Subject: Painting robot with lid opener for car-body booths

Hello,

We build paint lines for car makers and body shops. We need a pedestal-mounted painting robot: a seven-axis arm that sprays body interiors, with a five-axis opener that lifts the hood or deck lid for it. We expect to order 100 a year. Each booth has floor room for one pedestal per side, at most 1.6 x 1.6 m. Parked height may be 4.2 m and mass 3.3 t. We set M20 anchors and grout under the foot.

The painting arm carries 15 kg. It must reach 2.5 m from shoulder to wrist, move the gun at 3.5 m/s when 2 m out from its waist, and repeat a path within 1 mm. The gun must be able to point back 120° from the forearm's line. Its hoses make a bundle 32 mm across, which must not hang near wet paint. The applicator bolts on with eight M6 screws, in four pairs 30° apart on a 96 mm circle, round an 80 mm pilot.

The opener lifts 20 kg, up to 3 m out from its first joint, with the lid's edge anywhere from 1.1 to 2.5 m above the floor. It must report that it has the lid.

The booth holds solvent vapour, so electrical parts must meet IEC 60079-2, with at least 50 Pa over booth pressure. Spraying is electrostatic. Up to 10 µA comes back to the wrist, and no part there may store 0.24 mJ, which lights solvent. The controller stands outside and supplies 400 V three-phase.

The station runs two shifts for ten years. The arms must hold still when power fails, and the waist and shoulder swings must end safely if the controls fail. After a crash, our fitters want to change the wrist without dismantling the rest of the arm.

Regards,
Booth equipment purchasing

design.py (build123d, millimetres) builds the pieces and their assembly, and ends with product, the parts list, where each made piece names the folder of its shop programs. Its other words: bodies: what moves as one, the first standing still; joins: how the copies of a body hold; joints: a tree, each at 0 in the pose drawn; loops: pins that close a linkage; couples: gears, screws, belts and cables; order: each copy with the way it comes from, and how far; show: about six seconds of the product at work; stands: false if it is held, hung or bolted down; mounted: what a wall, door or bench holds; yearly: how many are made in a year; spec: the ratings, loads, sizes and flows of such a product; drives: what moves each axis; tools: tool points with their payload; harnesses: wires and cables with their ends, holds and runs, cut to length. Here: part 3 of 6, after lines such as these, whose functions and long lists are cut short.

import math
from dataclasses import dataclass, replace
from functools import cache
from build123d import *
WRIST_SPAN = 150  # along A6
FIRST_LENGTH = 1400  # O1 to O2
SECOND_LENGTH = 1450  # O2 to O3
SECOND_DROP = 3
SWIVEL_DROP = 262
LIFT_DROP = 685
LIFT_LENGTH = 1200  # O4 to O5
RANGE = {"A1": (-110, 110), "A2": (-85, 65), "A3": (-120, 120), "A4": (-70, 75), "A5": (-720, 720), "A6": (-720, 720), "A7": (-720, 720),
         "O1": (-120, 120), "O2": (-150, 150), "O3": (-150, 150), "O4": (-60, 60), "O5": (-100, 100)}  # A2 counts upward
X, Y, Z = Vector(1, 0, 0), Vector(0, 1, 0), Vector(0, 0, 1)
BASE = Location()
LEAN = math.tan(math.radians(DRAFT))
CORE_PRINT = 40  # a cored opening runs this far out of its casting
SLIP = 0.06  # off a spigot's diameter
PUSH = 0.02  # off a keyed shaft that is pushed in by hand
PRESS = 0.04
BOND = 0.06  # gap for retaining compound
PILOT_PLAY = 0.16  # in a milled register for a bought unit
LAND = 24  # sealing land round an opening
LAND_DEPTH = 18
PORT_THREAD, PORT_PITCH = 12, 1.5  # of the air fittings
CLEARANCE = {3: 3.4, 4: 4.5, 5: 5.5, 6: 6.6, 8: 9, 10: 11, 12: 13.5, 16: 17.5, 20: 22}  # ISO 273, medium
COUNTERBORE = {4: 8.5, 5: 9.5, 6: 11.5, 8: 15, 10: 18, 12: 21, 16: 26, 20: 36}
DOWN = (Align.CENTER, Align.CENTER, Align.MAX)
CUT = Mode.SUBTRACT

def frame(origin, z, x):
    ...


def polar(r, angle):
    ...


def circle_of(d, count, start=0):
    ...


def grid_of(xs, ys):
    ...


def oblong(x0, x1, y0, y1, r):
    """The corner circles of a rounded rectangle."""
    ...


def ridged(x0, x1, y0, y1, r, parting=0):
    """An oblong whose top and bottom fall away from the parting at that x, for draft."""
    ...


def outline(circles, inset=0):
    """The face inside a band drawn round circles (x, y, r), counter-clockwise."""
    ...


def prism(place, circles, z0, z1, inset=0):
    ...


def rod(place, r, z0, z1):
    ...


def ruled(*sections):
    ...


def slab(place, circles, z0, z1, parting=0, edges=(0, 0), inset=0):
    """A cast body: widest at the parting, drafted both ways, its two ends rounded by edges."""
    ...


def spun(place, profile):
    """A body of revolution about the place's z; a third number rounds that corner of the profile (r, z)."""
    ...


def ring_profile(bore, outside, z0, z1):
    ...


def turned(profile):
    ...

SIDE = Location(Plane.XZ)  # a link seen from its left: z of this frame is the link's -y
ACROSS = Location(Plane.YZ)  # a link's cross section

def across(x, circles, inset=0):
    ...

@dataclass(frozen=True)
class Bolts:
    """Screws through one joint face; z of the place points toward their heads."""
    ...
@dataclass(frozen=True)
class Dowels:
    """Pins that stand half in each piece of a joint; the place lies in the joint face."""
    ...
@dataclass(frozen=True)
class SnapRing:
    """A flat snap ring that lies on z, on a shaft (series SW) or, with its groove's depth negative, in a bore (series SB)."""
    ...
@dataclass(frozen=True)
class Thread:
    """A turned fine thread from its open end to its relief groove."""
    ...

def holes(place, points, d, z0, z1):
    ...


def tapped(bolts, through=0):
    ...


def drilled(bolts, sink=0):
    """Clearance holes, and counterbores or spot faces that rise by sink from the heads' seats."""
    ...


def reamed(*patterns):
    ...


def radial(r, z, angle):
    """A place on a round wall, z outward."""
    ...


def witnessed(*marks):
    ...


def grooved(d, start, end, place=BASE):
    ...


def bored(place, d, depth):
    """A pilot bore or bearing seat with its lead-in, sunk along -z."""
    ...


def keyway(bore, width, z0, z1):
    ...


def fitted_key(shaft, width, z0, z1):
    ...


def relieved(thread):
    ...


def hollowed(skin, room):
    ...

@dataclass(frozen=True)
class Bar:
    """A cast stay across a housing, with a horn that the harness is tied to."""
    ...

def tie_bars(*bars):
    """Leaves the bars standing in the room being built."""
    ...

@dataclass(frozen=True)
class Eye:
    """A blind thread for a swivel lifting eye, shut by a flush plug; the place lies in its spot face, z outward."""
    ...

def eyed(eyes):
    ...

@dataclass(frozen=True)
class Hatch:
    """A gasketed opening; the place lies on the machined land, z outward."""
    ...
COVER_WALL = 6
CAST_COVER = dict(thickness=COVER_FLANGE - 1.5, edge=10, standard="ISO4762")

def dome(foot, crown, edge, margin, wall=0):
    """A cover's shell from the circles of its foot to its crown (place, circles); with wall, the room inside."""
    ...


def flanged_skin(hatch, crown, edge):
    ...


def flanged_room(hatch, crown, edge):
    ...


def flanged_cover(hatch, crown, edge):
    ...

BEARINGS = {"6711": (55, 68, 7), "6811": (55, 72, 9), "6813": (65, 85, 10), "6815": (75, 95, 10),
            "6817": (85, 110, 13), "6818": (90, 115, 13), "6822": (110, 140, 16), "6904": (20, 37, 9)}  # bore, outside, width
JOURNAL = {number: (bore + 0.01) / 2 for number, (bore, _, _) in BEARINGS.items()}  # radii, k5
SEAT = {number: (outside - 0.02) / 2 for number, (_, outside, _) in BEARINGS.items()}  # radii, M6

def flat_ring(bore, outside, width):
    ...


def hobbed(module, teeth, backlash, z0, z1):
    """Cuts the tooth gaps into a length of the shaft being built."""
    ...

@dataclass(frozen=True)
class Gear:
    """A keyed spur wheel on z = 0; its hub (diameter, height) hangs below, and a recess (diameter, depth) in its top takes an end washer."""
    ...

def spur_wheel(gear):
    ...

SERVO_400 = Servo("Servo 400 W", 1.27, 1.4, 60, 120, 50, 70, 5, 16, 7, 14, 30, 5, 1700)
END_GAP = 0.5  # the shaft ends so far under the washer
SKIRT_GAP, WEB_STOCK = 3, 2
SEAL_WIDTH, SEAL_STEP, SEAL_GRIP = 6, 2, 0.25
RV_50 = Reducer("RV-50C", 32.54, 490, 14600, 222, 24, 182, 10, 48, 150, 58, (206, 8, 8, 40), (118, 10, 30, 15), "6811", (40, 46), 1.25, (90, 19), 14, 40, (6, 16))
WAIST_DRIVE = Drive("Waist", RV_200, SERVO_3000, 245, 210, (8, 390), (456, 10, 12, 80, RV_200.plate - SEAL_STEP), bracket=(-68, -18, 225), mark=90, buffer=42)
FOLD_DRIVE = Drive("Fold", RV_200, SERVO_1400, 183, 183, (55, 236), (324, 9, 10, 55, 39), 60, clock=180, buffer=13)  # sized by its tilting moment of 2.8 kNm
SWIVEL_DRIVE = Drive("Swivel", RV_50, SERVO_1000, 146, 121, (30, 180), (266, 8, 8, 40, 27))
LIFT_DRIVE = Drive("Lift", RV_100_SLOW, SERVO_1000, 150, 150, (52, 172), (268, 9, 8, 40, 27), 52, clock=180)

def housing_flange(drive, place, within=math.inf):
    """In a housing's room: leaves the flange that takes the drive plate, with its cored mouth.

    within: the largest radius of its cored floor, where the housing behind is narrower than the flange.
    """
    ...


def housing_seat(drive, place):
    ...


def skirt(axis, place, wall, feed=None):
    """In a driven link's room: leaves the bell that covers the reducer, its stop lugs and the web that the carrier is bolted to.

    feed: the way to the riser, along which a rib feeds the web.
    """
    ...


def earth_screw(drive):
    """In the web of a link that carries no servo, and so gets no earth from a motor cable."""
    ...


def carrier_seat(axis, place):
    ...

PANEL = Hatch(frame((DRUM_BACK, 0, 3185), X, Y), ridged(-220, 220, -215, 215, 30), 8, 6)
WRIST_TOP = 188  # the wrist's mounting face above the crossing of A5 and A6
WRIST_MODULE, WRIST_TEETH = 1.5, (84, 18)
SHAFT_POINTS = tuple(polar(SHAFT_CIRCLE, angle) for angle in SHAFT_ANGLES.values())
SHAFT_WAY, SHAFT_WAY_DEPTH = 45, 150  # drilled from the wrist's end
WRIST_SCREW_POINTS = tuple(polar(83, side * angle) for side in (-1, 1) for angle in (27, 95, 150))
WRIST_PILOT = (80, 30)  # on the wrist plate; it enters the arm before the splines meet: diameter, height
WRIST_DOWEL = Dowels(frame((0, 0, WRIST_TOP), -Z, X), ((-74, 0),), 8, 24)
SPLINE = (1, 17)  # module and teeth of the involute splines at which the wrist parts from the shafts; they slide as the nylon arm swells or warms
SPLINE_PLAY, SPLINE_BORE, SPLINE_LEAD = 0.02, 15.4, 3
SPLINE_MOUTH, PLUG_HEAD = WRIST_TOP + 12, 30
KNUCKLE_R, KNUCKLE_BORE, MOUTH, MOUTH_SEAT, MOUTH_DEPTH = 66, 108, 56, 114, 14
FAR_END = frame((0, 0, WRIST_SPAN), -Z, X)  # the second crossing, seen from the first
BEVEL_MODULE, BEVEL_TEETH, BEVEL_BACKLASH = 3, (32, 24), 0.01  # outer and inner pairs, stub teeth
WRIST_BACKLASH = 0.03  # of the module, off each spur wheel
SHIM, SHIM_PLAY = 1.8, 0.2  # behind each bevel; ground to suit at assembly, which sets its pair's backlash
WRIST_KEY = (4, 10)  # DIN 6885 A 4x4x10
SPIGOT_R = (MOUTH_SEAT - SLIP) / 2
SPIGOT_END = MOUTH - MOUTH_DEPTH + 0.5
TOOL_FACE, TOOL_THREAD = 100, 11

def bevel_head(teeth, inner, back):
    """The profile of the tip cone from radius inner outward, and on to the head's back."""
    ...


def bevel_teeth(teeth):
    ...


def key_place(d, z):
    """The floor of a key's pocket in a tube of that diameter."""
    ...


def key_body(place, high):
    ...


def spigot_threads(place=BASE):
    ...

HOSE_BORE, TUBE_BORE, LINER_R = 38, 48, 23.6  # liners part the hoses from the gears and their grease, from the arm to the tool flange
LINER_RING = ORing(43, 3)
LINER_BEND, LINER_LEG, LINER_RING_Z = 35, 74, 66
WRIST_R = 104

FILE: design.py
GEAR_ROOM = (93, 109, 172)  # radius, floor, top
WRIST_HOUSING = ((71, 72), (87, 72), (WRIST_R, 128), (WRIST_R, GEAR_ROOM[2]), (GEAR_ROOM[0], GEAR_ROOM[2]), (GEAR_ROOM[0], GEAR_ROOM[1]), (72, GEAR_ROOM[1]),
                 (72, 99), (SEAT["6822"], 99), (SEAT["6822"], 84), (67, 84), (67, 78), (71, 78))
HOUSING_THREAD = Thread(144, GEAR_ROOM[1], 102, False)
WRIST_BOLTS = Bolts(frame((0, 0, WRIST_TOP), -Z, X), WRIST_SCREW_POINTS, 8, 110, 91)
WRIST_SCALLOPS = tuple(((x, y, 8), (1.3 * x, 1.3 * y, 10)) for x, y in WRIST_SCREW_POINTS)  # for their heads
GREASE_PLUGS = tuple(Bolts(radial(WRIST_R - 0.5, 146, angle), ((0, 0),), 10, 10, 0, "ISO4026") for angle in (-122, -40, 40, 122))
HOUSING_MARK = frame((-78, 0, WRIST_HOUSING[0][1]), -Z, X)
PLATE_UNDER, PILOT_TOP, PINION_WAY = GEAR_ROOM[2] - 2, WRIST_TOP + WRIST_PILOT[1], 31
ROOM_FIT, PILOT_R = GEAR_ROOM[0] - SLIP / 2, (WRIST_PILOT[0] - SLIP) / 2
WRIST_PLATE = ((TUBE_BORE / 2, PLATE_UNDER), (ROOM_FIT, PLATE_UNDER), (ROOM_FIT, GEAR_ROOM[2]), (WRIST_R, GEAR_ROOM[2]), (WRIST_R, WRIST_TOP), (PILOT_R, WRIST_TOP),
               (PILOT_R, PILOT_TOP), (29, PILOT_TOP), (29, PILOT_TOP - 3), (TUBE_BORE / 2, PILOT_TOP - 3))
WRIST_PLATE_BOLTS = Bolts(Pos(0, 0, GEAR_ROOM[2]), tuple(polar(98, angle) for angle in (-135, -75, -14, 14, 75, 135)), 4, 20, 11)  # they keep the gear room shut off the arm
WRIST_PLATE_DOWEL = Dowels(WRIST_PLATE_BOLTS.place, ((-98.5, 0),), 6, 16)
# Each pinion is carried on both sides of its teeth: by a needle bush in the ring on the gear room's floor, and by a ball bearing in the plate.
# At their peaks these take 2.4 and 1.5 kN, of 6.2 and 3.7 static
NEEDLE = (12, 16, 10)  # HK 1210: bore, outside, width
PINION_FLOOR = GEAR_ROOM[1] + NEEDLE[2]
PINION_RING = ring_profile(124, 2 * ROOM_FIT, GEAR_ROOM[1], PINION_FLOOR)
PINION_RING_BOLTS = Bolts(Pos(0, 0, GEAR_ROOM[1]), tuple(polar(82, angle) for angle in (-125, -76, 76, 125)), 6, 20, NEEDLE[2])
PINION_RING_DOWEL = Dowels(PINION_RING_BOLTS.place, ((-82, 0),), 6, 16)
PINION_BEARING_Z = PLATE_UNDER + 3
PINION_SNAP = SnapRing(BEARINGS["6904"][0], PINION_BEARING_Z + BEARINGS["6904"][2], 1.2, 0.4, 1.75)
PLATE_SNAP = SnapRing(BEARINGS["6904"][1], PINION_SNAP.z, 1.5, -0.6, 2.3)
SPLINE_NECK = (14.4, SPLINE_MOUTH - 14, SPLINE_MOUTH - 2)  # where the hob runs out: diameter, from, to
SPLINE_ENDS = {"A5": SPLINE_MOUTH + 27, "A6": SPLINE_MOUTH + 23, "A7": SPLINE_MOUTH + 19}  # they enter one after another
LINER = ((HOSE_BORE / 2, LINER_LEG + 1), (LINER_R, LINER_LEG + 1), (LINER_R, PILOT_TOP - 3), (28.9, PILOT_TOP - 3), (28.9, PILOT_TOP), (SHAFT_WAY / 2, PILOT_TOP), (HOSE_BORE / 2, PILOT_TOP - 8))
LINER_RINGS = (160, 180)  # in the spin tube and in the wrist plate
WRIST_GEARS = {axis: (Gear(WRIST_MODULE, WRIST_TEETH[0], face, bore, 4, hub, -BOND, backlash=WRIST_BACKLASH), z)
               for axis, face, bore, hub, z in (("A5", 12, 105, (), 121), ("A6", 12, 75, (83, 4), 138), ("A7", 10, 55, (61, 3), 155))}  # each with its height
GEAR_SNAPS = {axis: SnapRing(gear.bore, z + gear.face, play=0.3) for axis, (gear, z) in WRIST_GEARS.items()}
BEND_SEATS, SPIN_SEATS, HUB_SEAT, BEVEL_SEAT = (58, 124), (42, 145), 60, 46  # heights of the bevels' bearings; a pair is preloaded while the gear over it is bonded
ROLL_THREAD = Thread(108, WRIST_GEARS["A5"][1], 102, True)
ROLL_TUBE = ((51, SPIGOT_END), (SPIGOT_R, SPIGOT_END), (SPIGOT_R, MOUTH), (KNUCKLE_R, MOUTH), (KNUCKLE_R, 80), (59, 80), (59, 84), (JOURNAL["6822"], 84),
             (JOURNAL["6822"], 99), (54, 99), (54, ROLL_THREAD.start), (52.5, ROLL_THREAD.start), (52.5, 136.5), (SEAT["6815"], 136.5), (SEAT["6815"], BEND_SEATS[1]),
             (45, BEND_SEATS[1]), (45, 68), (SEAT["6815"], 68), (SEAT["6815"], MOUTH), (51, MOUTH))
OUTER_HEAD = ((SEAT["6711"], 36), (41, 36), *bevel_head(BEVEL_TEETH[0], 41, 42))
INNER_HEAD = ((TUBE_BORE / 2, 26), (30, 26), *bevel_head(BEVEL_TEETH[1], 30, 33), (29.5, 33))
BEND_TUBE = (*OUTER_HEAD, (40, 42), (40, BEND_SEATS[0] - SHIM), (JOURNAL["6815"], BEND_SEATS[0] - SHIM), (JOURNAL["6815"], 153.5), (SEAT["6711"], 153.5),
             (SEAT["6711"], SPIN_SEATS[1]), (32, SPIN_SEATS[1]), (32, 49), (SEAT["6711"], 49))
SPIN_TUBE = (*INNER_HEAD, (29.5, SPIN_SEATS[0] - SHIM), (JOURNAL["6711"], SPIN_SEATS[0] - SHIM), (JOURNAL["6711"], 168.5), (TUBE_BORE / 2, 168.5))
FLANGE_R, RING_END, WRIST_SEAL = 56, 88, (5, 6)  # the seals' section: radial, axial
WRIST_RING = ((51, SPIGOT_END), (SPIGOT_R, SPIGOT_END), (SPIGOT_R, MOUTH), (KNUCKLE_R, MOUTH), (KNUCKLE_R, RING_END), (FLANGE_R + WRIST_SEAL[0], RING_END),
              (FLANGE_R + WRIST_SEAL[0], 82), (57, 82), (57, 72), (SEAT["6817"], 72), (SEAT["6817"], HUB_SEAT), (51, HUB_SEAT))
RING_THREAD = Thread(114, 82, 75, False)
BEND_HUB = (*OUTER_HEAD, (46, 42), (46, HUB_SEAT - SHIM), (JOURNAL["6817"], HUB_SEAT - SHIM), (JOURNAL["6817"], 95), (40, 95), (40, 105), (SEAT["6711"], 105),
            (SEAT["6711"], 97), (32, 97), (32, 53), (SEAT["6711"], 53))
HUB_THREAD = Thread(80, 105, 98, True)
HUB_KEY = key_place(85, 86)
ON_HUB, ON_BEVEL = JOURNAL["6817"] - PRESS, JOURNAL["6711"] - PRESS  # radii of the ground bores that are pressed on
BEND_FLANGE = ((ON_HUB, 73), (47, 73), (47, 83), (FLANGE_R, 83), (FLANGE_R, RING_END + 1), (KNUCKLE_R, RING_END + 1), (KNUCKLE_R, WRIST_SPAN - MOUTH),
               (SPIGOT_R, WRIST_SPAN - MOUTH), (SPIGOT_R, WRIST_SPAN - SPIGOT_END), (51, WRIST_SPAN - SPIGOT_END), (51, 96), (ON_HUB, 96))
INNER_BEVEL = (*INNER_HEAD, (29.5, BEVEL_SEAT - SHIM), (JOURNAL["6711"], BEVEL_SEAT - SHIM), (JOURNAL["6711"], 74), (TUBE_BORE / 2, 74))
BEVEL_KEY = key_place(55, 64)
IDLER_SLEEVE = ring_profile(2 * ON_BEVEL, 61.4, 53, 97)
TOOL_FLANGE = ((ON_BEVEL, BEVEL_SEAT), (40, BEVEL_SEAT), (40, 61), (JOURNAL["6817"], 61), (JOURNAL["6817"], 73), (47, 73), (47, 83), (FLANGE_R, 83), (FLANGE_R, TOOL_FACE), (40, TOOL_FACE), (40, 92), (ON_BEVEL, 92))
FLANGE_THREAD = Thread(80, BEVEL_SEAT, 58, True)
TOOL_HOLES = tuple(polar(48, 45 + 90 * k + side * 15) for k in range(4) for side in (-1, 1))  # M6, for the applicator
TOOL_NOTCH = (24, 6)  # four, to clock the applicator
FLANGE_MARK = radial(FLANGE_R, RING_END + 3, -9.4)
NUT_HEIGHT = 8
RING_NUTS = {"Housing nut": (128, 144, True), "Roll nut": (108, 122, False), "Ring nut": (100, 114, True), "Hub nut": (80, 94, False)}  # bore, outside, threaded outside
SPANNER_HOLE = (3.2, 4)


def nut_thread(name):
    bore, outside, male = RING_NUTS[name]
    return Thread(outside if male else bore, NUT_HEIGHT, 0, male, 0)


def make_ring_nut(name):
    bore, outside, _ = RING_NUTS[name]
    with BuildPart() as nut:
        add(turned(ring_profile(bore, outside, 0, NUT_HEIGHT)))
        holes(BASE, circle_of((bore + outside) / 2, 2), SPANNER_HOLE[0], NUT_HEIGHT - SPANNER_HOLE[1], NUT_HEIGHT)
    return nut.part


def make_wrist_housing():
    with BuildPart() as housing:
        add(turned(WRIST_HOUSING))
        relieved(HOUSING_THREAD)
        drilled(WRIST_BOLTS)
        add([prism(WRIST_BOLTS.place, scallop, WRIST_BOLTS.grip, WRIST_TOP) for scallop in WRIST_SCALLOPS], mode=CUT)
        for plug in GREASE_PLUGS:
            holes(plug.place, plug.points, plug.size, -12, 1)
        tapped(PINION_RING_BOLTS)
        tapped(WRIST_PLATE_BOLTS)
        reamed(PINION_RING_DOWEL, WRIST_PLATE_DOWEL)
        witnessed(HOUSING_MARK)
    return housing.part


def make_wrist_plate():
    with BuildPart() as plate:
        add(turned(WRIST_PLATE))
        drilled(WRIST_BOLTS)
        drilled(WRIST_PLATE_BOLTS, sink=6)
        reamed(WRIST_PLATE_DOWEL, WRIST_DOWEL)
        for point in SHAFT_POINTS:
            bored(Pos(*point, WRIST_TOP), 2 * SEAT["6904"], WRIST_TOP - PINION_BEARING_Z)
        holes(BASE, SHAFT_POINTS, *PLATE_SNAP.groove)
        holes(BASE, SHAFT_POINTS, PINION_WAY, PLATE_UNDER, WRIST_TOP)
    return plate.part


def make_pinion_ring():
    with BuildPart() as ring:
        add(turned(PINION_RING))
        drilled(WRIST_BOLTS)
        drilled(PINION_RING_BOLTS)
        reamed(PINION_RING_DOWEL)
        for point in SHAFT_POINTS:
            bored(Pos(*point, PINION_FLOOR), NEEDLE[1] - PRESS, NEEDLE[2])
    return ring.part


def make_wrist_liner():
    with BuildPart() as liner:
        add(turned(LINER))
        for z in LINER_RINGS:
            grooved(*LINER_RING.groove(z))
    return liner.part


def make_wrist_seal(r):
    """For a shaft of radius r; its lip is at z = 0, toward the booth."""
    with BuildPart() as seal:
        wide, high = WRIST_SEAL
        lip, rim = r - SEAL_GRIP, r + wide + SEAL_GRIP
        add(spun(BASE, ((lip, 0), (rim, 0), (rim, high), (r + 3, high), (r + 3, 2), (lip, 1))))
    return seal.part


def gear_key(axis):
    gear, z = WRIST_GEARS[axis]
    return key_place(gear.bore, z + (gear.face + gear.blank[0][1]) / 2)


def make_roll_tube():
    with BuildPart() as tube:
        add(turned(ROLL_TUBE))
        relieved(ROLL_THREAD)
        add(key_body(gear_key("A5"), 5), mode=CUT)
        grooved(*GEAR_SNAPS["A5"].groove)
        spigot_threads()
    return tube.part


def bevel_tube(profile, teeth, key):
    with BuildPart() as tube:
        add(turned(profile))
        bevel_teeth(teeth)
        add(key_body(key, 5), mode=CUT)
    return tube.part


def geared_tube(profile, teeth, axis):
    with BuildPart() as tube:
        add(bevel_tube(profile, teeth, gear_key(axis)))
        grooved(*GEAR_SNAPS[axis].groove)
    return tube.part


def make_bend_tube():
    return geared_tube(BEND_TUBE, BEVEL_TEETH[0], "A6")


def make_spin_tube():
    return geared_tube(SPIN_TUBE, BEVEL_TEETH[1], "A7")


def make_inner_bevel():
    return bevel_tube(INNER_BEVEL, BEVEL_TEETH[1], BEVEL_KEY)


def make_bend_hub():
    with BuildPart() as hub:
        add(bevel_tube(BEND_HUB, BEVEL_TEETH[0], HUB_KEY))
        relieved(HUB_THREAD)
    return hub.part


def make_wrist_gear(axis):
    return spur_wheel(WRIST_GEARS[axis][0])


def wrist_pinion_teeth(axis):
    """From, to."""
    gear, z = WRIST_GEARS[axis]
    return z - 1, z + gear.face + 1


def wrist_pinion_profile(axis):
    (bottom, top), foot, end = wrist_pinion_teeth(axis), GEAR_ROOM[1] + END_GAP, SPLINE_ENDS[axis]
    race, tip, stub = (NEEDLE[0] - 0.01) / 2, WRIST_MODULE * (WRIST_TEETH[1] + 2) / 2, SPLINE[0] * (SPLINE[1] + 2) / 2
    return ((0, foot), (race, foot), (race, bottom), (tip, bottom), (tip, top), (11.5, top), (11.5, PINION_BEARING_Z), (JOURNAL["6904"], PINION_BEARING_Z),
            (JOURNAL["6904"], SPLINE_NECK[1] - 1), (stub, SPLINE_NECK[1]), (stub, end - SPLINE_LEAD), (stub - SPLINE_LEAD, end), (0, end))


def make_wrist_pinion(axis):
    with BuildPart() as pinion:
        add(turned(wrist_pinion_profile(axis)))
        grooved(*PINION_SNAP.groove)
        grooved(*SPLINE_NECK)
        hobbed(WRIST_MODULE, WRIST_TEETH[1], WRIST_BACKLASH, *wrist_pinion_teeth(axis))
        hobbed(*SPLINE, SPLINE_PLAY, SPLINE_NECK[2], SPLINE_ENDS[axis])
    return pinion.part


def make_wrist_ring():
    with BuildPart() as ring:
        add(turned(WRIST_RING))
        relieved(RING_THREAD)
        spigot_threads()
    return ring.part


def make_bend_flange():
    with BuildPart() as flange:
        add(turned(BEND_FLANGE))
        keyway(85, WRIST_KEY[0], 73, 96)
        spigot_threads(FAR_END)
    return flange.part


def make_idler_sleeve():
    with BuildPart() as sleeve:
        add(turned(IDLER_SLEEVE))
        keyway(55, WRIST_KEY[0], 53, 97)
    return sleeve.part


def make_tool_flange():
    with BuildPart() as flange:
        add(turned(TOOL_FLANGE))
        relieved(FLANGE_THREAD)
        keyway(55, WRIST_KEY[0], 46, 92)
        holes(BASE, TOOL_HOLES, 6, TOOL_FACE - TOOL_THREAD, TOOL_FACE)
        with Locations((0, 0, TOOL_FACE)), PolarLocations(48, 4):
            Box(30, *TOOL_NOTCH, align=DOWN, mode=CUT)
        witnessed(FLANGE_MARK)
    return flange.part


# ---------------------------------------------------------------- opener: two welded links
OPENER_WALL = 8
BEAM_HEIGHT, BEAM_WALL, BEAM_CORNER = 170, 8, 16
WELD_ANGLE, WELD_ROOT = 60, 2  # the beams' ends are bevelled down to a root face; the welds fill these grooves
FIRST_BEAM = (240, 112, 298, FIRST_LENGTH - 240)  # width, height of its middle, from, to
SECOND_BEAM = (220, -129, 330, SECOND_LENGTH - 245)
FOLD_HUB = Pos(FIRST_LENGTH, 0, -SECOND_DROP)
O2_PLATE = Pos(0, 0, 13)
FOLD_FACE = (O2_PLATE * FOLD_DRIVE.back).position.Z
WAIST_HUB_TOP, FOLD_HUB_TOP = 222, 212
WAIST_CAP = Hatch(Pos(0, 0, WAIST_HUB_TOP), ((0, 0, 160),), 6, 8, 16, 30, "ISO4762")
FOLD_CAP = Hatch(Pos(0, 0, FOLD_HUB_TOP), ((0, 0, 180),), 6, 8, 16, 30, "ISO4762")
FOLD_WALL, FOLD_ROOT = 14, 274  # the fold hub's wall; the width, before its inset of 11, of its stub's core at the root, which thickens the flanks there
FOLD_RING, FOLD_RING_WAY = (5, 20), ((0, 0, 122), (-105, 0, 42))  # a ring inside the cap's land keeps the open hub round: top and underside below the land; its opening, with a bay for the harness
WAIST_CAP_CROWN = (Pos(0, 0, 26), ((0, 0, 146),)), 14
FOLD_CAP_CROWN = (Pos(0, 0, 66), ((0, 0, 146),)), 55
POD_HATCH = Hatch(frame((0, 0, -226), -Z, X), ((0, 0, 142), (235, -72, 42), (238, 0, 42), (235, 72, 42)), 10, **CAST_COVER)
POD_CROWN = (Pos(0, 0, 145), ((10, 0, 100), (180, -55, 32), (182, 0, 32), (180, 55, 32))), 28
O3_PLATE = frame((0, 0, -SWIVEL_DROP), -Z, -X)
HEAD_PLAN = ((0, 0, 146), (-62, 0, 118))
HEAD_SLOPE = 19
HEAD_SEAM = (-72, 3, 1.2)  # a cast groove down its side: angle, radius, depth
HEAD_HATCH = Hatch(Pos(0, 0, -100) * Rot(0, HEAD_SLOPE, 0), ((8, 0, 144), (-70, 0, 116)), 6, 8, 16, 28, "ISO4762")
HEAD_CROWN = (Pos(0, 0, 145), ((-12, 0, 112), (-78, 0, 100))), 80
WAIST_BAR, FOLD_BAR = Bar((140, -21, 120), Z, 44, Vector(-20, 0, 43)), Bar((-140, -21, 132), Z, 44, Vector(20, 0, 43))  # posts under the caps
POD_BAR, HEAD_BAR = Bar((305, 30, -108), Y, 320, X * -25), Bar((-228, 0, -132), Y, 300, X * 25)
POCKET_R = 8  # cast pockets for the screws of the flush caps
FOLD_RIB, FOLD_RIB_HALF = oblong(-234, -204, 17, 36, 5), 104  # under the stub of the fold hub
WAIST_TONGUE, FOLD_TONGUE, TONGUE_HALF = oblong(150, 272, 190, 207, 6), oblong(-234, -150, 193, 210, 6), 80  # raised pads run from each cap onto the stub
WAIST_EYES, FOLD_EYES, POD_EYES, HEAD_EYES = (tuple(Eye(Pos(x, y, z)) for y in (-55, 55)) for x, z in ((240, 205), (-208, 208), (285, -45), (-218, -44)))


def beam_end(beam, x, inset=0, width=0):
    """The section of a hub's stub, which is ridged for draft and stands just proud of the beam."""
    half, middle = (width or beam[0]) / 2, beam[1]
    return across(x, ridged(-half, half, middle - BEAM_HEIGHT / 2 - 2, middle + BEAM_HEIGHT / 2 + 2, BEAM_CORNER), inset)


def beam(sizes):
    width, _, start, end = sizes
    with BuildPart() as tube:
        with BuildSketch(Plane.YZ):
            RectangleRounded(width, BEAM_HEIGHT, BEAM_CORNER)
            RectangleRounded(width - 2 * BEAM_WALL, BEAM_HEIGHT - 2 * BEAM_WALL, BEAM_CORNER - BEAM_WALL, mode=CUT)
        extrude(amount=end - start)
        for side in (0, -1):
            face = tube.faces().sort_by(Axis.X)[side]
            chamfer(face.outer_wire().edges(), BEAM_WALL - WELD_ROOT, angle=WELD_ANGLE, reference=face)
    return tube.part


def make_first_beam():
    return beam(FIRST_BEAM)


def make_second_beam():
    return beam(SECOND_BEAM)


@cache
def waist_hub_skin():
    r = WAIST_DRIVE.seal
    with BuildPart() as skin:
        add(spun(BASE, ((0, SKIRT_GAP), (r, SKIRT_GAP), (r - 6, WAIST_HUB_TOP - 30, 40), (164, WAIST_HUB_TOP), (0, WAIST_HUB_TOP))))
        add(ruled(beam_end(FIRST_BEAM, 100, width=300), beam_end(FIRST_BEAM, FIRST_BEAM[2])))
        add(slab(SIDE, WAIST_TONGUE, -TONGUE_HALF, TONGUE_HALF, edges=(3, 3)))
    return skin.part


@cache
def waist_hub_room():
    r = WAIST_DRIVE.seal - 14
    with BuildPart() as room:
        add(spun(BASE, ((0, 90), (r, 90), (r - 3, WAIST_HUB_TOP - 36, 30), (165, WAIST_HUB_TOP - LAND_DEPTH), (0, WAIST_HUB_TOP - LAND_DEPTH))))
        add(ruled(beam_end(FIRST_BEAM, 100, 11, 290), *(beam_end(FIRST_BEAM, FIRST_BEAM[2] + x, 11) for x in (-10, CORE_PRINT))))
        skirt("O1", BASE, 12, feed=-Y)
        add(WAIST_CAP.opening())
        add([eye.boss() for eye in WAIST_EYES], mode=CUT)
        tie_bars(WAIST_BAR)
    return room.part


def make_waist_hub():
    with BuildPart() as hub:
        hollowed(waist_hub_skin(), waist_hub_room())
        carrier_seat("O1", BASE)
        tapped(earth_screw(WAIST_DRIVE))
        WAIST_CAP.tap()
        eyed(WAIST_EYES)
    return hub.part


@cache
def fold_hub_skin():
    with BuildPart() as skin:
        add(rod(BASE, FOLD_DRIVE.seal, O2_PLATE.position.Z + SKIRT_GAP, FOLD_HUB_TOP))
        add(Pos(0, 0, SECOND_DROP) * ruled(beam_end(FIRST_BEAM, FIRST_BEAM[3] - FIRST_LENGTH), beam_end(FIRST_BEAM, -80, width=290)))
        add(slab(SIDE, FOLD_RIB, -FOLD_RIB_HALF, FOLD_RIB_HALF, edges=(3, 3)))
        add(slab(SIDE, FOLD_TONGUE, -TONGUE_HALF, TONGUE_HALF, edges=(3, 3)))
    return skin.part


@cache
def fold_hub_room():
    r, end, (sunk, depth) = FOLD_DRIVE.seal - FOLD_WALL, FIRST_BEAM[3] - FIRST_LENGTH, FOLD_RING
    with BuildPart() as room:
        add(spun(BASE, ((0, 70), (r, 70), (r, FOLD_HUB_TOP - depth, 8), (0, FOLD_HUB_TOP - depth))))
        add(Pos(0, 0, SECOND_DROP) * ruled(*(beam_end(FIRST_BEAM, end + x, 11) for x in (-CORE_PRINT, 10)), beam_end(FIRST_BEAM, -80, 11, FOLD_ROOT)))
        skirt("O2", O2_PLATE, 10, feed=-Y)
        add([FOLD_CAP.opening(sunk), prism(FOLD_CAP.place, FOLD_RING_WAY, -depth, 0)])
        add([eye.boss() for eye in FOLD_EYES], mode=CUT)
        tie_bars(FOLD_BAR)
    return room.part


def make_fold_hub():
    with BuildPart() as hub:
        hollowed(fold_hub_skin(), fold_hub_room())
        carrier_seat("O2", O2_PLATE)
        FOLD_CAP.tap()
        eyed(FOLD_EYES)
    return hub.part


@cache
def fold_housing_skin():
    r, bottom = FOLD_DRIVE.r, POD_HATCH.place.position.Z + 5
    with BuildPart() as skin:
        add(spun(BASE, ((0, bottom), (r, bottom + 6, 20), (r, FOLD_FACE), (0, FOLD_FACE))))
        add(Pos(0, 0, -1) * ruled(beam_end(SECOND_BEAM, 45, width=348), beam_end(SECOND_BEAM, SECOND_BEAM[2])))
        add(POD_HATCH.pad(24))
    return skin.part


@cache
def fold_housing_room():
    r, bottom = FOLD_DRIVE.r - OPENER_WALL, POD_HATCH.place.position.Z + 20
    with BuildPart() as room:
        add(spun(BASE, ((0, bottom), (r, bottom, 14), (r, FOLD_FACE - 10), (0, FOLD_FACE - 10))))
        add(Pos(0, 0, -1) * ruled(beam_end(SECOND_BEAM, 45, 11, 348), *(beam_end(SECOND_BEAM, SECOND_BEAM[2] + x, 11) for x in (-10, CORE_PRINT))))
        housing_flange(FOLD_DRIVE, O2_PLATE)
        add(POD_HATCH.opening(30))
        add([eye.boss() for eye in POD_EYES], mode=CUT)
        tie_bars(POD_BAR)
    return room.part


def make_fold_housing():
    with BuildPart() as housing:
        hollowed(fold_housing_skin(), fold_housing_room())
        housing_seat(FOLD_DRIVE, O2_PLATE)
        POD_HATCH.tap()
        eyed(POD_EYES)
    return housing.part


def make_pod():
    return flanged_cover(POD_HATCH, *POD_CROWN)


@cache
def swivel_head_skin():
    with BuildPart() as skin:
        add(prism(BASE, HEAD_PLAN, RV_50.plate - SWIVEL_DROP, 0))
        add(ruled(beam_end(SECOND_BEAM, SECOND_BEAM[3] - SECOND_LENGTH), beam_end(SECOND_BEAM, -40, width=250)))
        angle, r, depth = HEAD_SEAM
        holes(BASE, [polar(HEAD_PLAN[0][2] + r - depth, angle)], 2 * r, -SWIVEL_DROP, 0)
        split(bisect_by=Plane(HEAD_HATCH.place), keep=Keep.BOTTOM)
    return skin.part


@cache
def swivel_head_room():
    end = SECOND_BEAM[3] - SECOND_LENGTH
    with BuildPart() as room:
        add(prism(BASE, HEAD_PLAN, RV_50.plate - SWIVEL_DROP + SWIVEL_DRIVE.flange, 0, OPENER_WALL))
        add(ruled(*(beam_end(SECOND_BEAM, end + x, 11) for x in (-CORE_PRINT, 10)), beam_end(SECOND_BEAM, -40, 11, 246)))
        split(bisect_by=Plane(HEAD_HATCH.place).offset(-LAND_DEPTH), keep=Keep.BOTTOM)
        housing_flange(SWIVEL_DRIVE, O3_PLATE)
        add(HEAD_HATCH.opening())
        add([eye.boss() for eye in HEAD_EYES], mode=CUT)
        tie_bars(HEAD_BAR)
    return room.part


def make_swivel_head():
    with BuildPart() as head:
        hollowed(swivel_head_skin(), swivel_head_room())
        housing_seat(SWIVEL_DRIVE, O3_PLATE)
        HEAD_HATCH.tap()
        eyed(HEAD_EYES)
    return head.part


def screw_pockets(hatch, r, floor, crown):
    top, rim, pockets = crown[0].position.Z + 5, outline(hatch.rim).outer_wire(), []
    for point in map(Vector, hatch.bolts.points):
        place = frame(point, Z, rim.closest_points(point)[0] - point)
        pockets.append(slab(place, ((0, 0, r), (40, 0, r + 4)), floor, top, top, inset=LEAN * (floor - top)))
    return pockets


def flush_skin(hatch, crown, edge):
    """A cap without a flange: its screws lie in pockets."""
    with BuildPart() as skin:
        add(dome(hatch.rim, crown, edge, 0))
        add(screw_pockets(hatch, POCKET_R, hatch.thickness + 2, crown), mode=CUT)
    return skin.part


def flush_room(hatch, crown, edge):
    with BuildPart() as room:
        add(dome(hatch.rim, crown, edge, 0, COVER_WALL))
        add(screw_pockets(hatch, POCKET_R + COVER_WALL, -1, crown), mode=CUT)
        split(bisect_by=Plane.XY.offset(COVER_WALL))
        add(prism(BASE, hatch.rim, 0, COVER_WALL, hatch.land + 4))  # the foot turns in, over the gasket
    return room.part


def flush_cap(hatch, crown, edge):
    with BuildPart() as cap:
        hollowed(flush_skin(hatch, crown, edge), flush_room(hatch, crown, edge))
        drilled(hatch.bolts, sink=3)
    return cap.part


def make_waist_cap():
    return flush_cap(WAIST_CAP, *WAIST_CAP_CROWN)


def make_fold_cap():
    return flush_cap(FOLD_CAP, *FOLD_CAP_CROWN)


def make_swivel_dome():
    return flush_cap(HEAD_HATCH, *HEAD_CROWN)


# ---------------------------------------------------------------- opener: vertical link
POST_R, POST_FLATS = 148, (-75, 102)
COLLAR_R, COLLAR_FLAT, COLLAR_HEIGHT = 162, 124, 105
COLLAR_POCKET, POCKET_DEPTH = ((COLLAR_R - 4, 0, 14), (COLLAR_R + 10, 0, 14)), 55
COLLAR_POCKETS = tuple(Rot(0, 0, side + angle) for side in (0, 180) for angle in (-36, -12, 12, 36))
LIFT_Y = -45  # front of the lift drive's plate
O3_OUT = frame((0, 0, 0), -Z, Y)
O4_OUT = frame((0, LIFT_Y, -LIFT_DROP), Y, Z)
POST_BAR = Bar((0, 0, -370), X, 320, Z * -25)
POST_HATCH = Hatch(frame((0, POST_FLATS[1] + 4, -LIFT_DROP), Y, Z), ((0, 0, 104), (464, 0, 104)), 12, land=20, edge=10)


def post(inset):
    r = POST_R - inset
    with BuildPart() as body:
        add(spun(BASE, ((0, -LIFT_DROP - r), (r, -LIFT_DROP - r, r - 1), (r, -70), (0, -70))))
        split(bisect_by=Plane((0, POST_FLATS[0] + inset, 0), z_dir=Y))
        split(bisect_by=Plane((0, POST_FLATS[1] - inset, 0), z_dir=-Y))
    return body.part

@cache
def vertical_link_skin():
    with BuildPart() as skin:
        add(spun(BASE, ((0, -COLLAR_HEIGHT - 8), (COLLAR_R, -COLLAR_HEIGHT, 6), (COLLAR_R, -SKIRT_GAP), (0, -SKIRT_GAP))))
        Box(2 * COLLAR_R + 2, 2 * COLLAR_FLAT, 3 * COLLAR_HEIGHT, mode=Mode.INTERSECT)
        add(post(0))
        r = LIFT_DRIVE.seal
        add(spun(O4_OUT, ((0, -40), (r + 20, -40), (r + 8, SKIRT_GAP + 3), (0, SKIRT_GAP + 3))), mode=CUT)
        add(spun(O4_OUT, ((0, SKIRT_GAP), (r, SKIRT_GAP), (r + 1, -LIFT_Y), (r - 20, 40 - LIFT_Y), (0, 40 - LIFT_Y))))
        add(POST_HATCH.boss(10))
    return skin.part


@cache
def vertical_link_room():
    with BuildPart() as room:
        add(post(OPENER_WALL - 1))
        add([rod(O4_OUT, LIFT_DRIVE.r + 24, -40, 14), POST_HATCH.lip(-2)], mode=CUT)
        skirt("O3", O3_OUT, OPENER_WALL)
        skirt("O4", O4_OUT, OPENER_WALL)
        add(POST_HATCH.opening())
        tie_bars(POST_BAR)
    return room.part


def make_vertical_link():
    with BuildPart() as link:
        hollowed(vertical_link_skin(), vertical_link_room())
        carrier_seat("O3", O3_OUT)
        carrier_seat("O4", O4_OUT)
        tapped(earth_screw(LIFT_DRIVE).on(O4_OUT))
        POST_HATCH.tap()
        add([prism(place, COLLAR_POCKET, -POCKET_DEPTH, 0) for place in COLLAR_POCKETS], mode=CUT)
    return link.part


# ---------------------------------------------------------------- opener: lift housing, lifting link and hook
O4_PLATE = frame((0, LIFT_Y, 0), Y, X)
LIFT_FACE = LIFT_DRIVE.rv.plate - LIFT_Y  # this and the next sizes are measured to the left of the vertical link's axis
LIFT_PARTING, LIFT_WIDE = 105, 348
LIFT_FRONT, LIFT_REAR, LIFT_HALF = 235, -250, 122
LIFT_SLANT = 22
LIFT_SIDE = oblong(LIFT_REAR, LIFT_FRONT + 80, -LIFT_HALF, LIFT_HALF, 45)
REAR_HATCH = Hatch(Pos(LIFT_FRONT, -LIFT_WIDE, 0) * Rot(0, 0, -LIFT_SLANT) * SIDE, oblong(-518, -4, 5 - LIFT_HALF, LIFT_HALF - 5, 48), 10, **CAST_COVER)
REAR_CROWN = (Pos(-42, 0, 24) * Rot(0, 17, 0), oblong(-420, 0, 31 - LIFT_HALF, LIFT_HALF - 31, 26)), 16
LIFT_BAR, BOOM_BAR = Bar((150, -118, -70), Z, 400, X * -25), Bar((275, -205, -45), Z, 340, X * -22)
TIP_BAR = Bar((LIFT_LENGTH - 100, -222, 0), Z, 200, X * 25)
OPENER_JET, JET_BOSS = frame((265, -205, 30), -X, Y), (22, 20)  # a port through the stay blows purge air down the lifting link
LIFT_BUMP = (-120, 50, 185, 12)  # under the housing: from x, to x, left end, height
BOOM_WALL, BOOM_MIDDLE = 7, -222
BOOM_ROWS = ((LIFT_FRONT, -342, -108, 116), (433, -294, -154, 102), (LIFT_LENGTH - 20, -270, -170, 62))  # x, y0, y1, half height
BOOM_RIM = (3, 12)  # round its root: height, length
BOOM_SEAM = (LIFT_LENGTH - 130, 5, 1)  # a cast groove round it: x, width, depth
BOOM_BOLTS = Bolts(frame((LIFT_FRONT, 0, 0), -X, Y), (*grid_of((-295, -215, -135), (-94, 94)),), 8, 30, 14)
BOOM_WAY = (-290, -150, 72)  # the window for belt and sensor lead: y0, y1, half height
TIP_R, TIP_LEFT, TIP_RIGHT = 74, -274, -128
TIP_DRIVE = frame((LIFT_LENGTH, TIP_RIGHT, 0), Y, X)
TIP_HATCH = Hatch(Pos(LIFT_LENGTH, TIP_LEFT, 0) * SIDE, ((0, 0, 66), (-52, 28, 30), (-52, -28, 30)), 4, **CAST_COVER)
TIP_CROWN = (Pos(0, 0, 24), ((0, 0, 38), (-48, 18, 12), (-48, -18, 12))), 9
TIP_TONGUE, TONGUE_HEIGHT = ((0, 0, 22), (-32, 0, 18)), 4
TIP_MARK = TIP_DRIVE * radial(TIP_R - 2, -8, 0)
WAVE_RATIO, WAVE_PILOT, WAVE_FLANGE, WAVE_TOP = 160, 100, 14, 28  # hollow strain wave unit, size 32
WAVE_SHAFT, WAVE_BORE, GUARD_TUBE = 25, 18, (13, 16)  # its input shaft; the tube that keeps the sensor's wires off it: bore, outside
WAVE_EFFICIENCY = 0.72  # with the belt
WAVE_BOLTS = Bolts(BASE, circle_of(126, 8, 22.5), 5, 25, WAVE_FLANGE)
HOOK_THICKNESS = 20
HOOK_BOLTS = Bolts(BASE, circle_of(72, 6), 8, 25, HOOK_THICKNESS - 11)
BELT_Y, BELT_WIDTH, BELT_BACK = -244, 9, 1.7
PULLEY_TEETH, PULLEY_R, PULLEY_GROOVE = 28, 21.7, (3, 2.1)  # HTD 5M
PULLEY_SEAT, PULLEY_FLANGE = 18, 50  # the washer that holds each pulley is its second flange
PULLEY_BELT, PULLEY_TOP = 6.5, PULLEY_SEAT + END_GAP  # its grooves: from, to
HOOK_MOTOR = frame((-185, -224, 0), -Y, -Z)
BRACKET_THICKNESS = 5
BRACKET_POSTS = grid_of((-48, 48), (-18, 37))
POST_FOOT = LIFT_FACE + LIFT_DRIVE.flange + 1
POST_FEET, POST_THREAD = HOOK_MOTOR * Pos(0, 0, HOOK_MOTOR.position.Y + POST_FOOT), 12
BRACKET_SLOT = 12  # travel to tension the belt


def lift_bump(inset):
    x0, x1, wide, high = LIFT_BUMP
    return slab(SIDE, oblong(x0, x1, -LIFT_HALF - high, -60, 16), LIFT_FACE + 6 + inset, wide - inset, LIFT_PARTING, (0, 10 - inset), inset)


@cache
def lift_housing_skin():
    with BuildPart() as skin:
        add(slab(SIDE, LIFT_SIDE, LIFT_FACE + 3, LIFT_WIDE + 20, LIFT_PARTING, (12, 0)))
        add(lift_bump(0))
        split(bisect_by=Plane.YZ.offset(LIFT_FRONT), keep=Keep.BOTTOM)
        split(bisect_by=Plane(REAR_HATCH.place), keep=Keep.BOTTOM)
        add(slab(SIDE, ((0, 0, LIFT_DRIVE.r + 1.5),), LIFT_FACE, LIFT_FACE + 30, LIFT_PARTING, (0, 6)))
    return skin.part


@cache
def lift_housing_room():
    with BuildPart() as room:
        add(slab(SIDE, LIFT_SIDE, LIFT_FACE + 3 + OPENER_WALL, LIFT_WIDE + 20, LIFT_PARTING, (5, 0), OPENER_WALL))
        add(lift_bump(OPENER_WALL))
        split(bisect_by=Plane.YZ.offset(LIFT_FRONT - BOOM_BOLTS.grip), keep=Keep.BOTTOM)
        split(bisect_by=Plane(REAR_HATCH.place).offset(-LAND_DEPTH), keep=Keep.BOTTOM)
        add([rod(HOOK_MOTOR * Pos(*point), 11, HOOK_MOTOR.position.Y + LIFT_FACE, HOOK_MOTOR.position.Y + POST_FOOT + 2) for point in BRACKET_POSTS], mode=CUT)
        housing_flange(LIFT_DRIVE, O4_PLATE)
        add(Solid.extrude(REAR_HATCH.place * Pos(-8, 0, -22) * outline(REAR_HATCH.rim, LAND), -Y * (24 + CORE_PRINT)))
        tie_bars(LIFT_BAR)
    return room.part


def make_lift_housing():
    with BuildPart() as housing:
        hollowed(lift_housing_skin(), lift_housing_room())
        housing_seat(LIFT_DRIVE, O4_PLATE)
        y0, y1, half = BOOM_WAY
        add(prism(ACROSS, oblong(y0, y1, -half, half, 20), LIFT_FRONT - BOOM_BOLTS.grip, LIFT_FRONT), mode=CUT)
        drilled(BOOM_BOLTS)
        REAR_HATCH.tap()
        holes(POST_FEET, BRACKET_POSTS, 6, -POST_THREAD, 0)
        holes(POST_FEET, BRACKET_POSTS, COUNTERBORE[8], 0, 3)
    return housing.part


def make_rear_cover():
    return flanged_cover(REAR_HATCH, *REAR_CROWN)


def boom_section(row, inset=0):
    x, y0, y1, half = row
    return across(x, ridged(y0, y1, -half, half, 16, BOOM_MIDDLE), inset)


def boom_row(x):
    """The lifting link's sizes at x."""
    a, b = BOOM_ROWS[:2] if x < BOOM_ROWS[1][0] else BOOM_ROWS[1:]
    return [u + (v - u) * (x - a[0]) / (b[0] - a[0]) for u, v in zip(a, b)]


@cache
def lifting_link_skin():
    (proud, length), (seam, width, depth) = BOOM_RIM, BOOM_SEAM
    insets = {LIFT_FRONT: -proud, LIFT_FRONT + length: -proud, LIFT_FRONT + length + 2 * proud: 0, BOOM_ROWS[1][0]: 0,
              seam - width / 2: 0, seam: depth, seam + width / 2: 0, BOOM_ROWS[2][0]: 0}
    with BuildPart() as skin:
        add(ruled(*(boom_section(boom_row(x), inset) for x, inset in insets.items())))
        add(slab(SIDE, ((LIFT_LENGTH, 0, TIP_R),), -TIP_RIGHT, -TIP_LEFT - 2, -BOOM_MIDDLE, (0, 5)))
        add(TIP_HATCH.boss(12))
    return skin.part


@cache
def lifting_link_room():
    y0, y1, half = BOOM_WAY
    with BuildPart() as room:
        add(ruled(*(boom_section(row, BOOM_WALL) for row in BOOM_ROWS)))
        split(bisect_by=Plane.YZ.offset(LIFT_FRONT + 16))
        add(ruled(*(boom_section((LIFT_FRONT + x, y0, y1, half)) for x in (-CORE_PRINT, 20))))
        add(rod(TIP_DRIVE, TIP_R - BOOM_WALL - 2, TIP_LEFT - TIP_RIGHT + LAND_DEPTH, -LAND_DEPTH))
        add(TIP_HATCH.lip(), mode=CUT)
        add(spun(TIP_DRIVE, ((0, -22), (WAVE_PILOT / 2 - 3, -22), (WAVE_PILOT / 2 - 5, CORE_PRINT), (0, CORE_PRINT))))
        add(TIP_HATCH.opening())
        tie_bars(BOOM_BAR, TIP_BAR)
        add(rod(OPENER_JET, JET_BOSS[0] / 2, -JET_BOSS[1], 0), mode=CUT)
    return room.part


TEST_PLUG = Bolts(frame((LIFT_LENGTH - 95, BOOM_MIDDLE + 20, -64.5), -Z, X), ((0, 0),), 6, 10, 0, "ISO7380")  # a gauge is put here to test the purge
TEST_SEAT = 20


def make_lifting_link():
    with BuildPart() as link:
        hollowed(lifting_link_skin(), lifting_link_room())
        tapped(BOOM_BOLTS)
        holes(OPENER_JET, [(0, 0)], PORT_THREAD, -JET_BOSS[1], 0)
        bored(TIP_DRIVE, WAVE_PILOT, LAND_DEPTH + 1)
        tapped(WAVE_BOLTS.on(TIP_DRIVE))
        TIP_HATCH.tap()
        tapped(TEST_PLUG)
        holes(TEST_PLUG.place, TEST_PLUG.points, TEST_SEAT, 0, 3)
        witnessed(TIP_MARK)
    return link.part


def tip_cover_skin():
    with BuildPart() as skin:
        add(flanged_skin(TIP_HATCH, *TIP_CROWN))
        add(slab(TIP_CROWN[0][0], TIP_TONGUE, -2, TONGUE_HEIGHT, -2, (0, 2)))
    return skin.part


def make_tip_cover():
    with BuildPart() as cover:
        hollowed(tip_cover_skin(), flanged_room(TIP_HATCH, *TIP_CROWN))
        drilled(TIP_HATCH.bolts, sink=2)
    return cover.part


def make_wave_case():
    with BuildPart() as case:
        pilot, bore = (WAVE_PILOT - 0.04) / 2, WAVE_SHAFT / 2 + 1.55
        add(turned(((bore, -92), (20, -92), (20, -40), (pilot, -40), (pilot, 0), (71, 0), (71, WAVE_FLANGE), (42.05, WAVE_FLANGE), (42.05, -30), (bore, -30))))
        add(rod(BASE, 47, 2, 10), mode=CUT)  # crossed roller race
        drilled(WAVE_BOLTS)
    return case.part


def make_wave_output():
    with BuildPart() as output:
        add(turned(((0, 0), (36, 0), (36, -28), (42, -28), (42, 2.05), (46.9, 2.05), (46.9, 9.95), (42, 9.95), (42, 15), (50, 15), (50, WAVE_TOP + 2), (0, WAVE_TOP + 2))))
        holes(BASE, [(0, 0)], GUARD_TUBE[1] + BOND, 0, WAVE_TOP + 2)
        tapped(HOOK_BOLTS.on(Pos(0, 0, WAVE_TOP + 2)))
    return output.part


PULLEY_Z = BELT_Y - TIP_RIGHT + 8  # the pulleys' flanges, along the tip drive's axis
WAVE_PULLEY = frame((0, 0, PULLEY_Z), -Z, X)
WAVE_SNAP = SnapRing(WAVE_SHAFT, PULLEY_TOP + 2, 1.2, 0.4, 1.75)
WAVE_END = PULLEY_Z - WAVE_SNAP.z - 3.5
GUARD = ((GUARD_TUBE[0] / 2 + 1, WAVE_END - 3), (GUARD_TUBE[1] / 2, WAVE_END - 3), (GUARD_TUBE[1] / 2, WAVE_TOP + 2), (GUARD_TUBE[0] / 2 + 1, WAVE_TOP + 2),
         (GUARD_TUBE[0] / 2, WAVE_TOP + 1), (GUARD_TUBE[0] / 2, WAVE_END - 2))


def make_wave_input():
    with BuildPart() as generator:
        bore, r, shoulder = WAVE_BORE / 2, (WAVE_SHAFT - PUSH) / 2, WAVE_SHAFT / 2 + 1.5
        add(turned(((bore, WAVE_END), (r, WAVE_END), (r, PULLEY_Z), (shoulder, PULLEY_Z), (shoulder, -27), (35.9, -27), (35.9, -12), (bore, -12))))
        fitted_key(WAVE_SHAFT, SERVO_400.key, PULLEY_Z - PULLEY_SEAT + 1, PULLEY_Z - 1)
        grooved(*WAVE_SNAP.groove, WAVE_PULLEY)
    return generator.part


def make_guard_tube():
    with BuildPart() as tube:
        add(spun(BASE, GUARD))
    return tube.part


def pulley_profile(bore):
    return (bore / 2, 0), (PULLEY_FLANGE / 2, 0), (PULLEY_FLANGE / 2, PULLEY_BELT), (PULLEY_R, PULLEY_BELT), (PULLEY_R, PULLEY_TOP), (bore / 2, PULLEY_TOP)


def make_pulley(bore):
    width, depth = PULLEY_GROOVE
    with BuildPart() as pulley:
        add(turned(pulley_profile(bore)))
        groove = ((PULLEY_R - depth + width / 2, 0, width / 2), (PULLEY_R + 1, 0, width / 2))
        add([prism(Rot(0, 0, 360 * k / PULLEY_TEETH), groove, PULLEY_BELT, PULLEY_TOP) for k in range(PULLEY_TEETH)], mode=CUT)
        keyway(bore, SERVO_400.key, 0, PULLEY_TOP)
    return pulley.part


def make_hook_pulley_flange():
    return flat_ring(WAVE_SHAFT + 0.2, PULLEY_FLANGE, WAVE_SNAP.z - PULLEY_TOP)


def make_belt():
    with BuildPart() as belt:
        wheels = ((HOOK_MOTOR.position.X, 0, PULLEY_R), (LIFT_LENGTH, 0, PULLEY_R))
        add(prism(BASE, wheels, 0, BELT_WIDTH, -BELT_BACK))
        add(prism(BASE, wheels, 0, BELT_WIDTH), mode=CUT)
    return belt.part


def make_motor_bracket():
    with BuildPart() as bracket:
        with BuildSketch():
            add(outline(oblong(-60, 60, -31, 52, 10)))
            Circle(SERVO_400.pilot / 2 + 0.25, mode=CUT)
            with Locations(*BRACKET_POSTS):
                SlotCenterToCenter(BRACKET_SLOT, CLEARANCE[6], rotation=90, mode=CUT)
        extrude(amount=BRACKET_THICKNESS)
        holes(BASE, SERVO_400.bolts.points, SERVO_400.bolt, 0, BRACKET_THICKNESS)
    return bracket.part


SPACER_LENGTH = -HOOK_MOTOR.position.Y - POST_FOOT


def make_hex_spacer():
    with BuildPart() as spacer:
        with BuildSketch():
            RegularPolygon(5, 6, major_radius=False)
        extrude(amount=SPACER_LENGTH)
        Cylinder(3, 9, align=DOWN)
        holes(BASE, [(0, 0)], 6, SPACER_LENGTH - 14, SPACER_LENGTH)
    return spacer.part


HOOK_FACE = frame((0, TIP_RIGHT + WAVE_TOP, 0), Y, -Z)  # x runs down the hook, y toward its point
HOOK_SHANK = ((0, 0, 72), (565, -58, 30))
HOOK_MARK = radial(HOOK_SHANK[0][2], HOOK_THICKNESS / 2, -90)
HOOK_REGISTER = (100 + PILOT_PLAY, 2)
HOOK_LAP = 515  # the tip is lapped on from here
HOOK_STEP = oblong(HOOK_LAP, 615, -115, 0, 15)
TIP_STEP = oblong(HOOK_LAP - 20, 596, -115, 0, 15)
TIP_BOLTS = Bolts(frame((0, 0, HOOK_THICKNESS / 2), -Z, X), ((535, 58), (570, 58)), 8, 16, 7)
HOOK_THROAT = (590, 0, 36)  # centre and radius
HOOK_BELLY = (580, -12, 84)
HOOK_POINT = (586, 53, 17)
# The lid sensor rides on the hook's far side, and looks along the shank at what lies in the throat, however link and hook stand
SENSOR_BOX, SENSOR_BOX_END, SENSOR_BOX_HEIGHT = Pos(0, 0, HOOK_THICKNESS), 104, 30
SENSOR_BOX_RIM, SENSOR_ROOM, SENSOR_ROOM_DEPTH = oblong(-24, SENSOR_BOX_END, -22, 22, 8), oblong(-14, SENSOR_BOX_END - 10, -13, 13, 8), 27
SENSOR_BOLTS = Bolts(SENSOR_BOX, grid_of((-4, 90), (-17.5, 17.5)), 4, 40, SENSOR_BOX_HEIGHT)
SENSOR = SENSOR_BOX * frame((SENSOR_BOX_END, HOOK_THROAT[1], 16), X, Y)
SENSOR_THREAD, SENSOR_LENGTH, SENSOR_SUNK = 18, 50, 42


def make_hook():
    with BuildPart() as hook:
        extrude(outline(HOOK_SHANK), HOOK_THICKNESS)
        add(prism(BASE, HOOK_STEP, 0, HOOK_THICKNESS / 2), mode=CUT)
        bored(frame((0, 0, 0), -Z, X), *HOOK_REGISTER)
        drilled(HOOK_BOLTS.on(Pos(0, 0, HOOK_REGISTER[1])), sink=HOOK_THICKNESS)
        holes(TIP_BOLTS.place, TIP_BOLTS.points, TIP_BOLTS.size, -HOOK_THICKNESS / 2, 0)
        holes(BASE, [(0, 0)], GUARD_TUBE[1], 0, HOOK_THICKNESS)
        tapped(SENSOR_BOLTS)
        witnessed(HOOK_MARK)
    return hook.part


def make_sensor_housing():
    with BuildPart() as housing:
        add(prism(SENSOR_BOX, SENSOR_BOX_RIM, 0, SENSOR_BOX_HEIGHT))
        add(prism(SENSOR_BOX, SENSOR_ROOM, 0, SENSOR_ROOM_DEPTH), mode=CUT)
        holes(SENSOR, [(0, 0)], SENSOR_THREAD, -14, 0)
        drilled(SENSOR_BOLTS)
    return housing.part


def hook_tip_outline():
    (tx, ty, throat), (bx, by, belly), (px, py, point) = HOOK_THROAT, HOOK_BELLY, HOOK_POINT
    with BuildSketch() as crook:
        with BuildLine():
            Polyline((tx, ty - throat), (HOOK_LAP + 0.5, -22), (HOOK_LAP + 0.5, -88), (bx, by - belly))
            ThreePointArc((bx, by - belly), (bx + belly, by), (px, py + point))
            ThreePointArc((px, py + point), (px - point, py), (px, py - point))
            ThreePointArc((px, py - point), (tx + throat, ty), (tx, ty - throat))
        make_face()
    return crook.face()


def make_hook_tip():
    with BuildPart() as tip:
        extrude(hook_tip_outline(), HOOK_THICKNESS, Z)
        add(prism(BASE, TIP_STEP, HOOK_THICKNESS / 2, HOOK_THICKNESS), mode=CUT)
        drilled(TIP_BOLTS, sink=4)
    return tip.part


# ---------------------------------------------------------------- connector panel with board and battery, gland plate with the purge's switches
INSIDE = Rot(180, 0, 0)  # the panel seen from within the drum
SOCKETS = {"painter": (-120, 115), "signal": (-120, 0), "opener": (-120, -115)}
SOCKET_CUTOUT = oblong(-56, 56, -18, 18, 3)  # heavy-duty housing, size 24 B
SOCKET_BACK = 14
SOCKET_BOLTS = Bolts(Pos(0, 0, PANEL.thickness), grid_of((-65, 65), (-16, 16)), 4, 10, 4)
BOARD_SIZE, BOARD_STANDOFF, STANDOFF_HOLE = (180, 130, 1.6), 16, 4.2
BOARD_HOLES = grid_of((-84, 0, 84), (-59, 59))
BOARD = Pos(70, 0, PANEL.thickness - BOARD_STANDOFF) * INSIDE
ENCODER_PLUGS = {"J3": ("A1", "A2", "A3", "A4"), "J4": ("A5", "A6", "A7"), "J5": ("O1", "O2", "O3"), "J6": ("O4", "O5")}
DATA_PLUGS, BATTERY_PLUGS = {"J2": "A", "J8": "O"}, ("J7", "J9")  # a new battery goes on the free plug before the old one comes off
DATA_NETS = ("{}_DA", "{}_DB")
ENCODER_NETS = ("+5V", "GND", "VBAT", *DATA_NETS, "SCREEN")  # the screens reach the earthed panel through the board's six standoffs
BOARD_PINS = {"J1": ["+24V", "GND", "BAT_SENSE", "SCREEN"],
              **{plug: [net.format(axis) for net in DATA_NETS for axis in RANGE if axis[0] == arm] for plug, arm in DATA_PLUGS.items()},
              **{plug: [net.format(axis) for axis in axes for net in ENCODER_NETS] for plug, axes in ENCODER_PLUGS.items()},
              **{plug: [f"BATTERY_{k + 1}", "GND"] for k, plug in enumerate(BATTERY_PLUGS)}}
ENCODER_AMPS = 0.1
BATTERY = Pos(80, -135, 0) * INSIDE
BATTERY_SIZE = (60, 56, 30)
BATTERY_BOLTS = Bolts(BASE, ((-37, 0), (37, 0)), 4, 10, 4)
MANIFOLD = Pos(66, 140, 0) * INSIDE
MANIFOLD_SIZE = (70, 40, 30)
MANIFOLD_BOLTS = Bolts(INSIDE, ((-26, 0), (26, 0)), 6, 16, PANEL.thickness)
AIR_BORE, PORT_DEPTH = 6, 13
FITTING_HEIGHT, TEE_HEIGHT = 20, 36
AIR_OUTLET = frame((0, MANIFOLD_SIZE[1] / 2, 12), Y, X)
HOSE_MOUTHS = tuple(frame((x, -22, 18), -Y, X) for x in (-8, 8))  # of the branch elbow: one hose runs to the far end of each arm
AIR_WAYS, AIR_WAY = grid_of((-15,), (-155, 155)), 40  # the purge air passes on from the drum into the spacer box
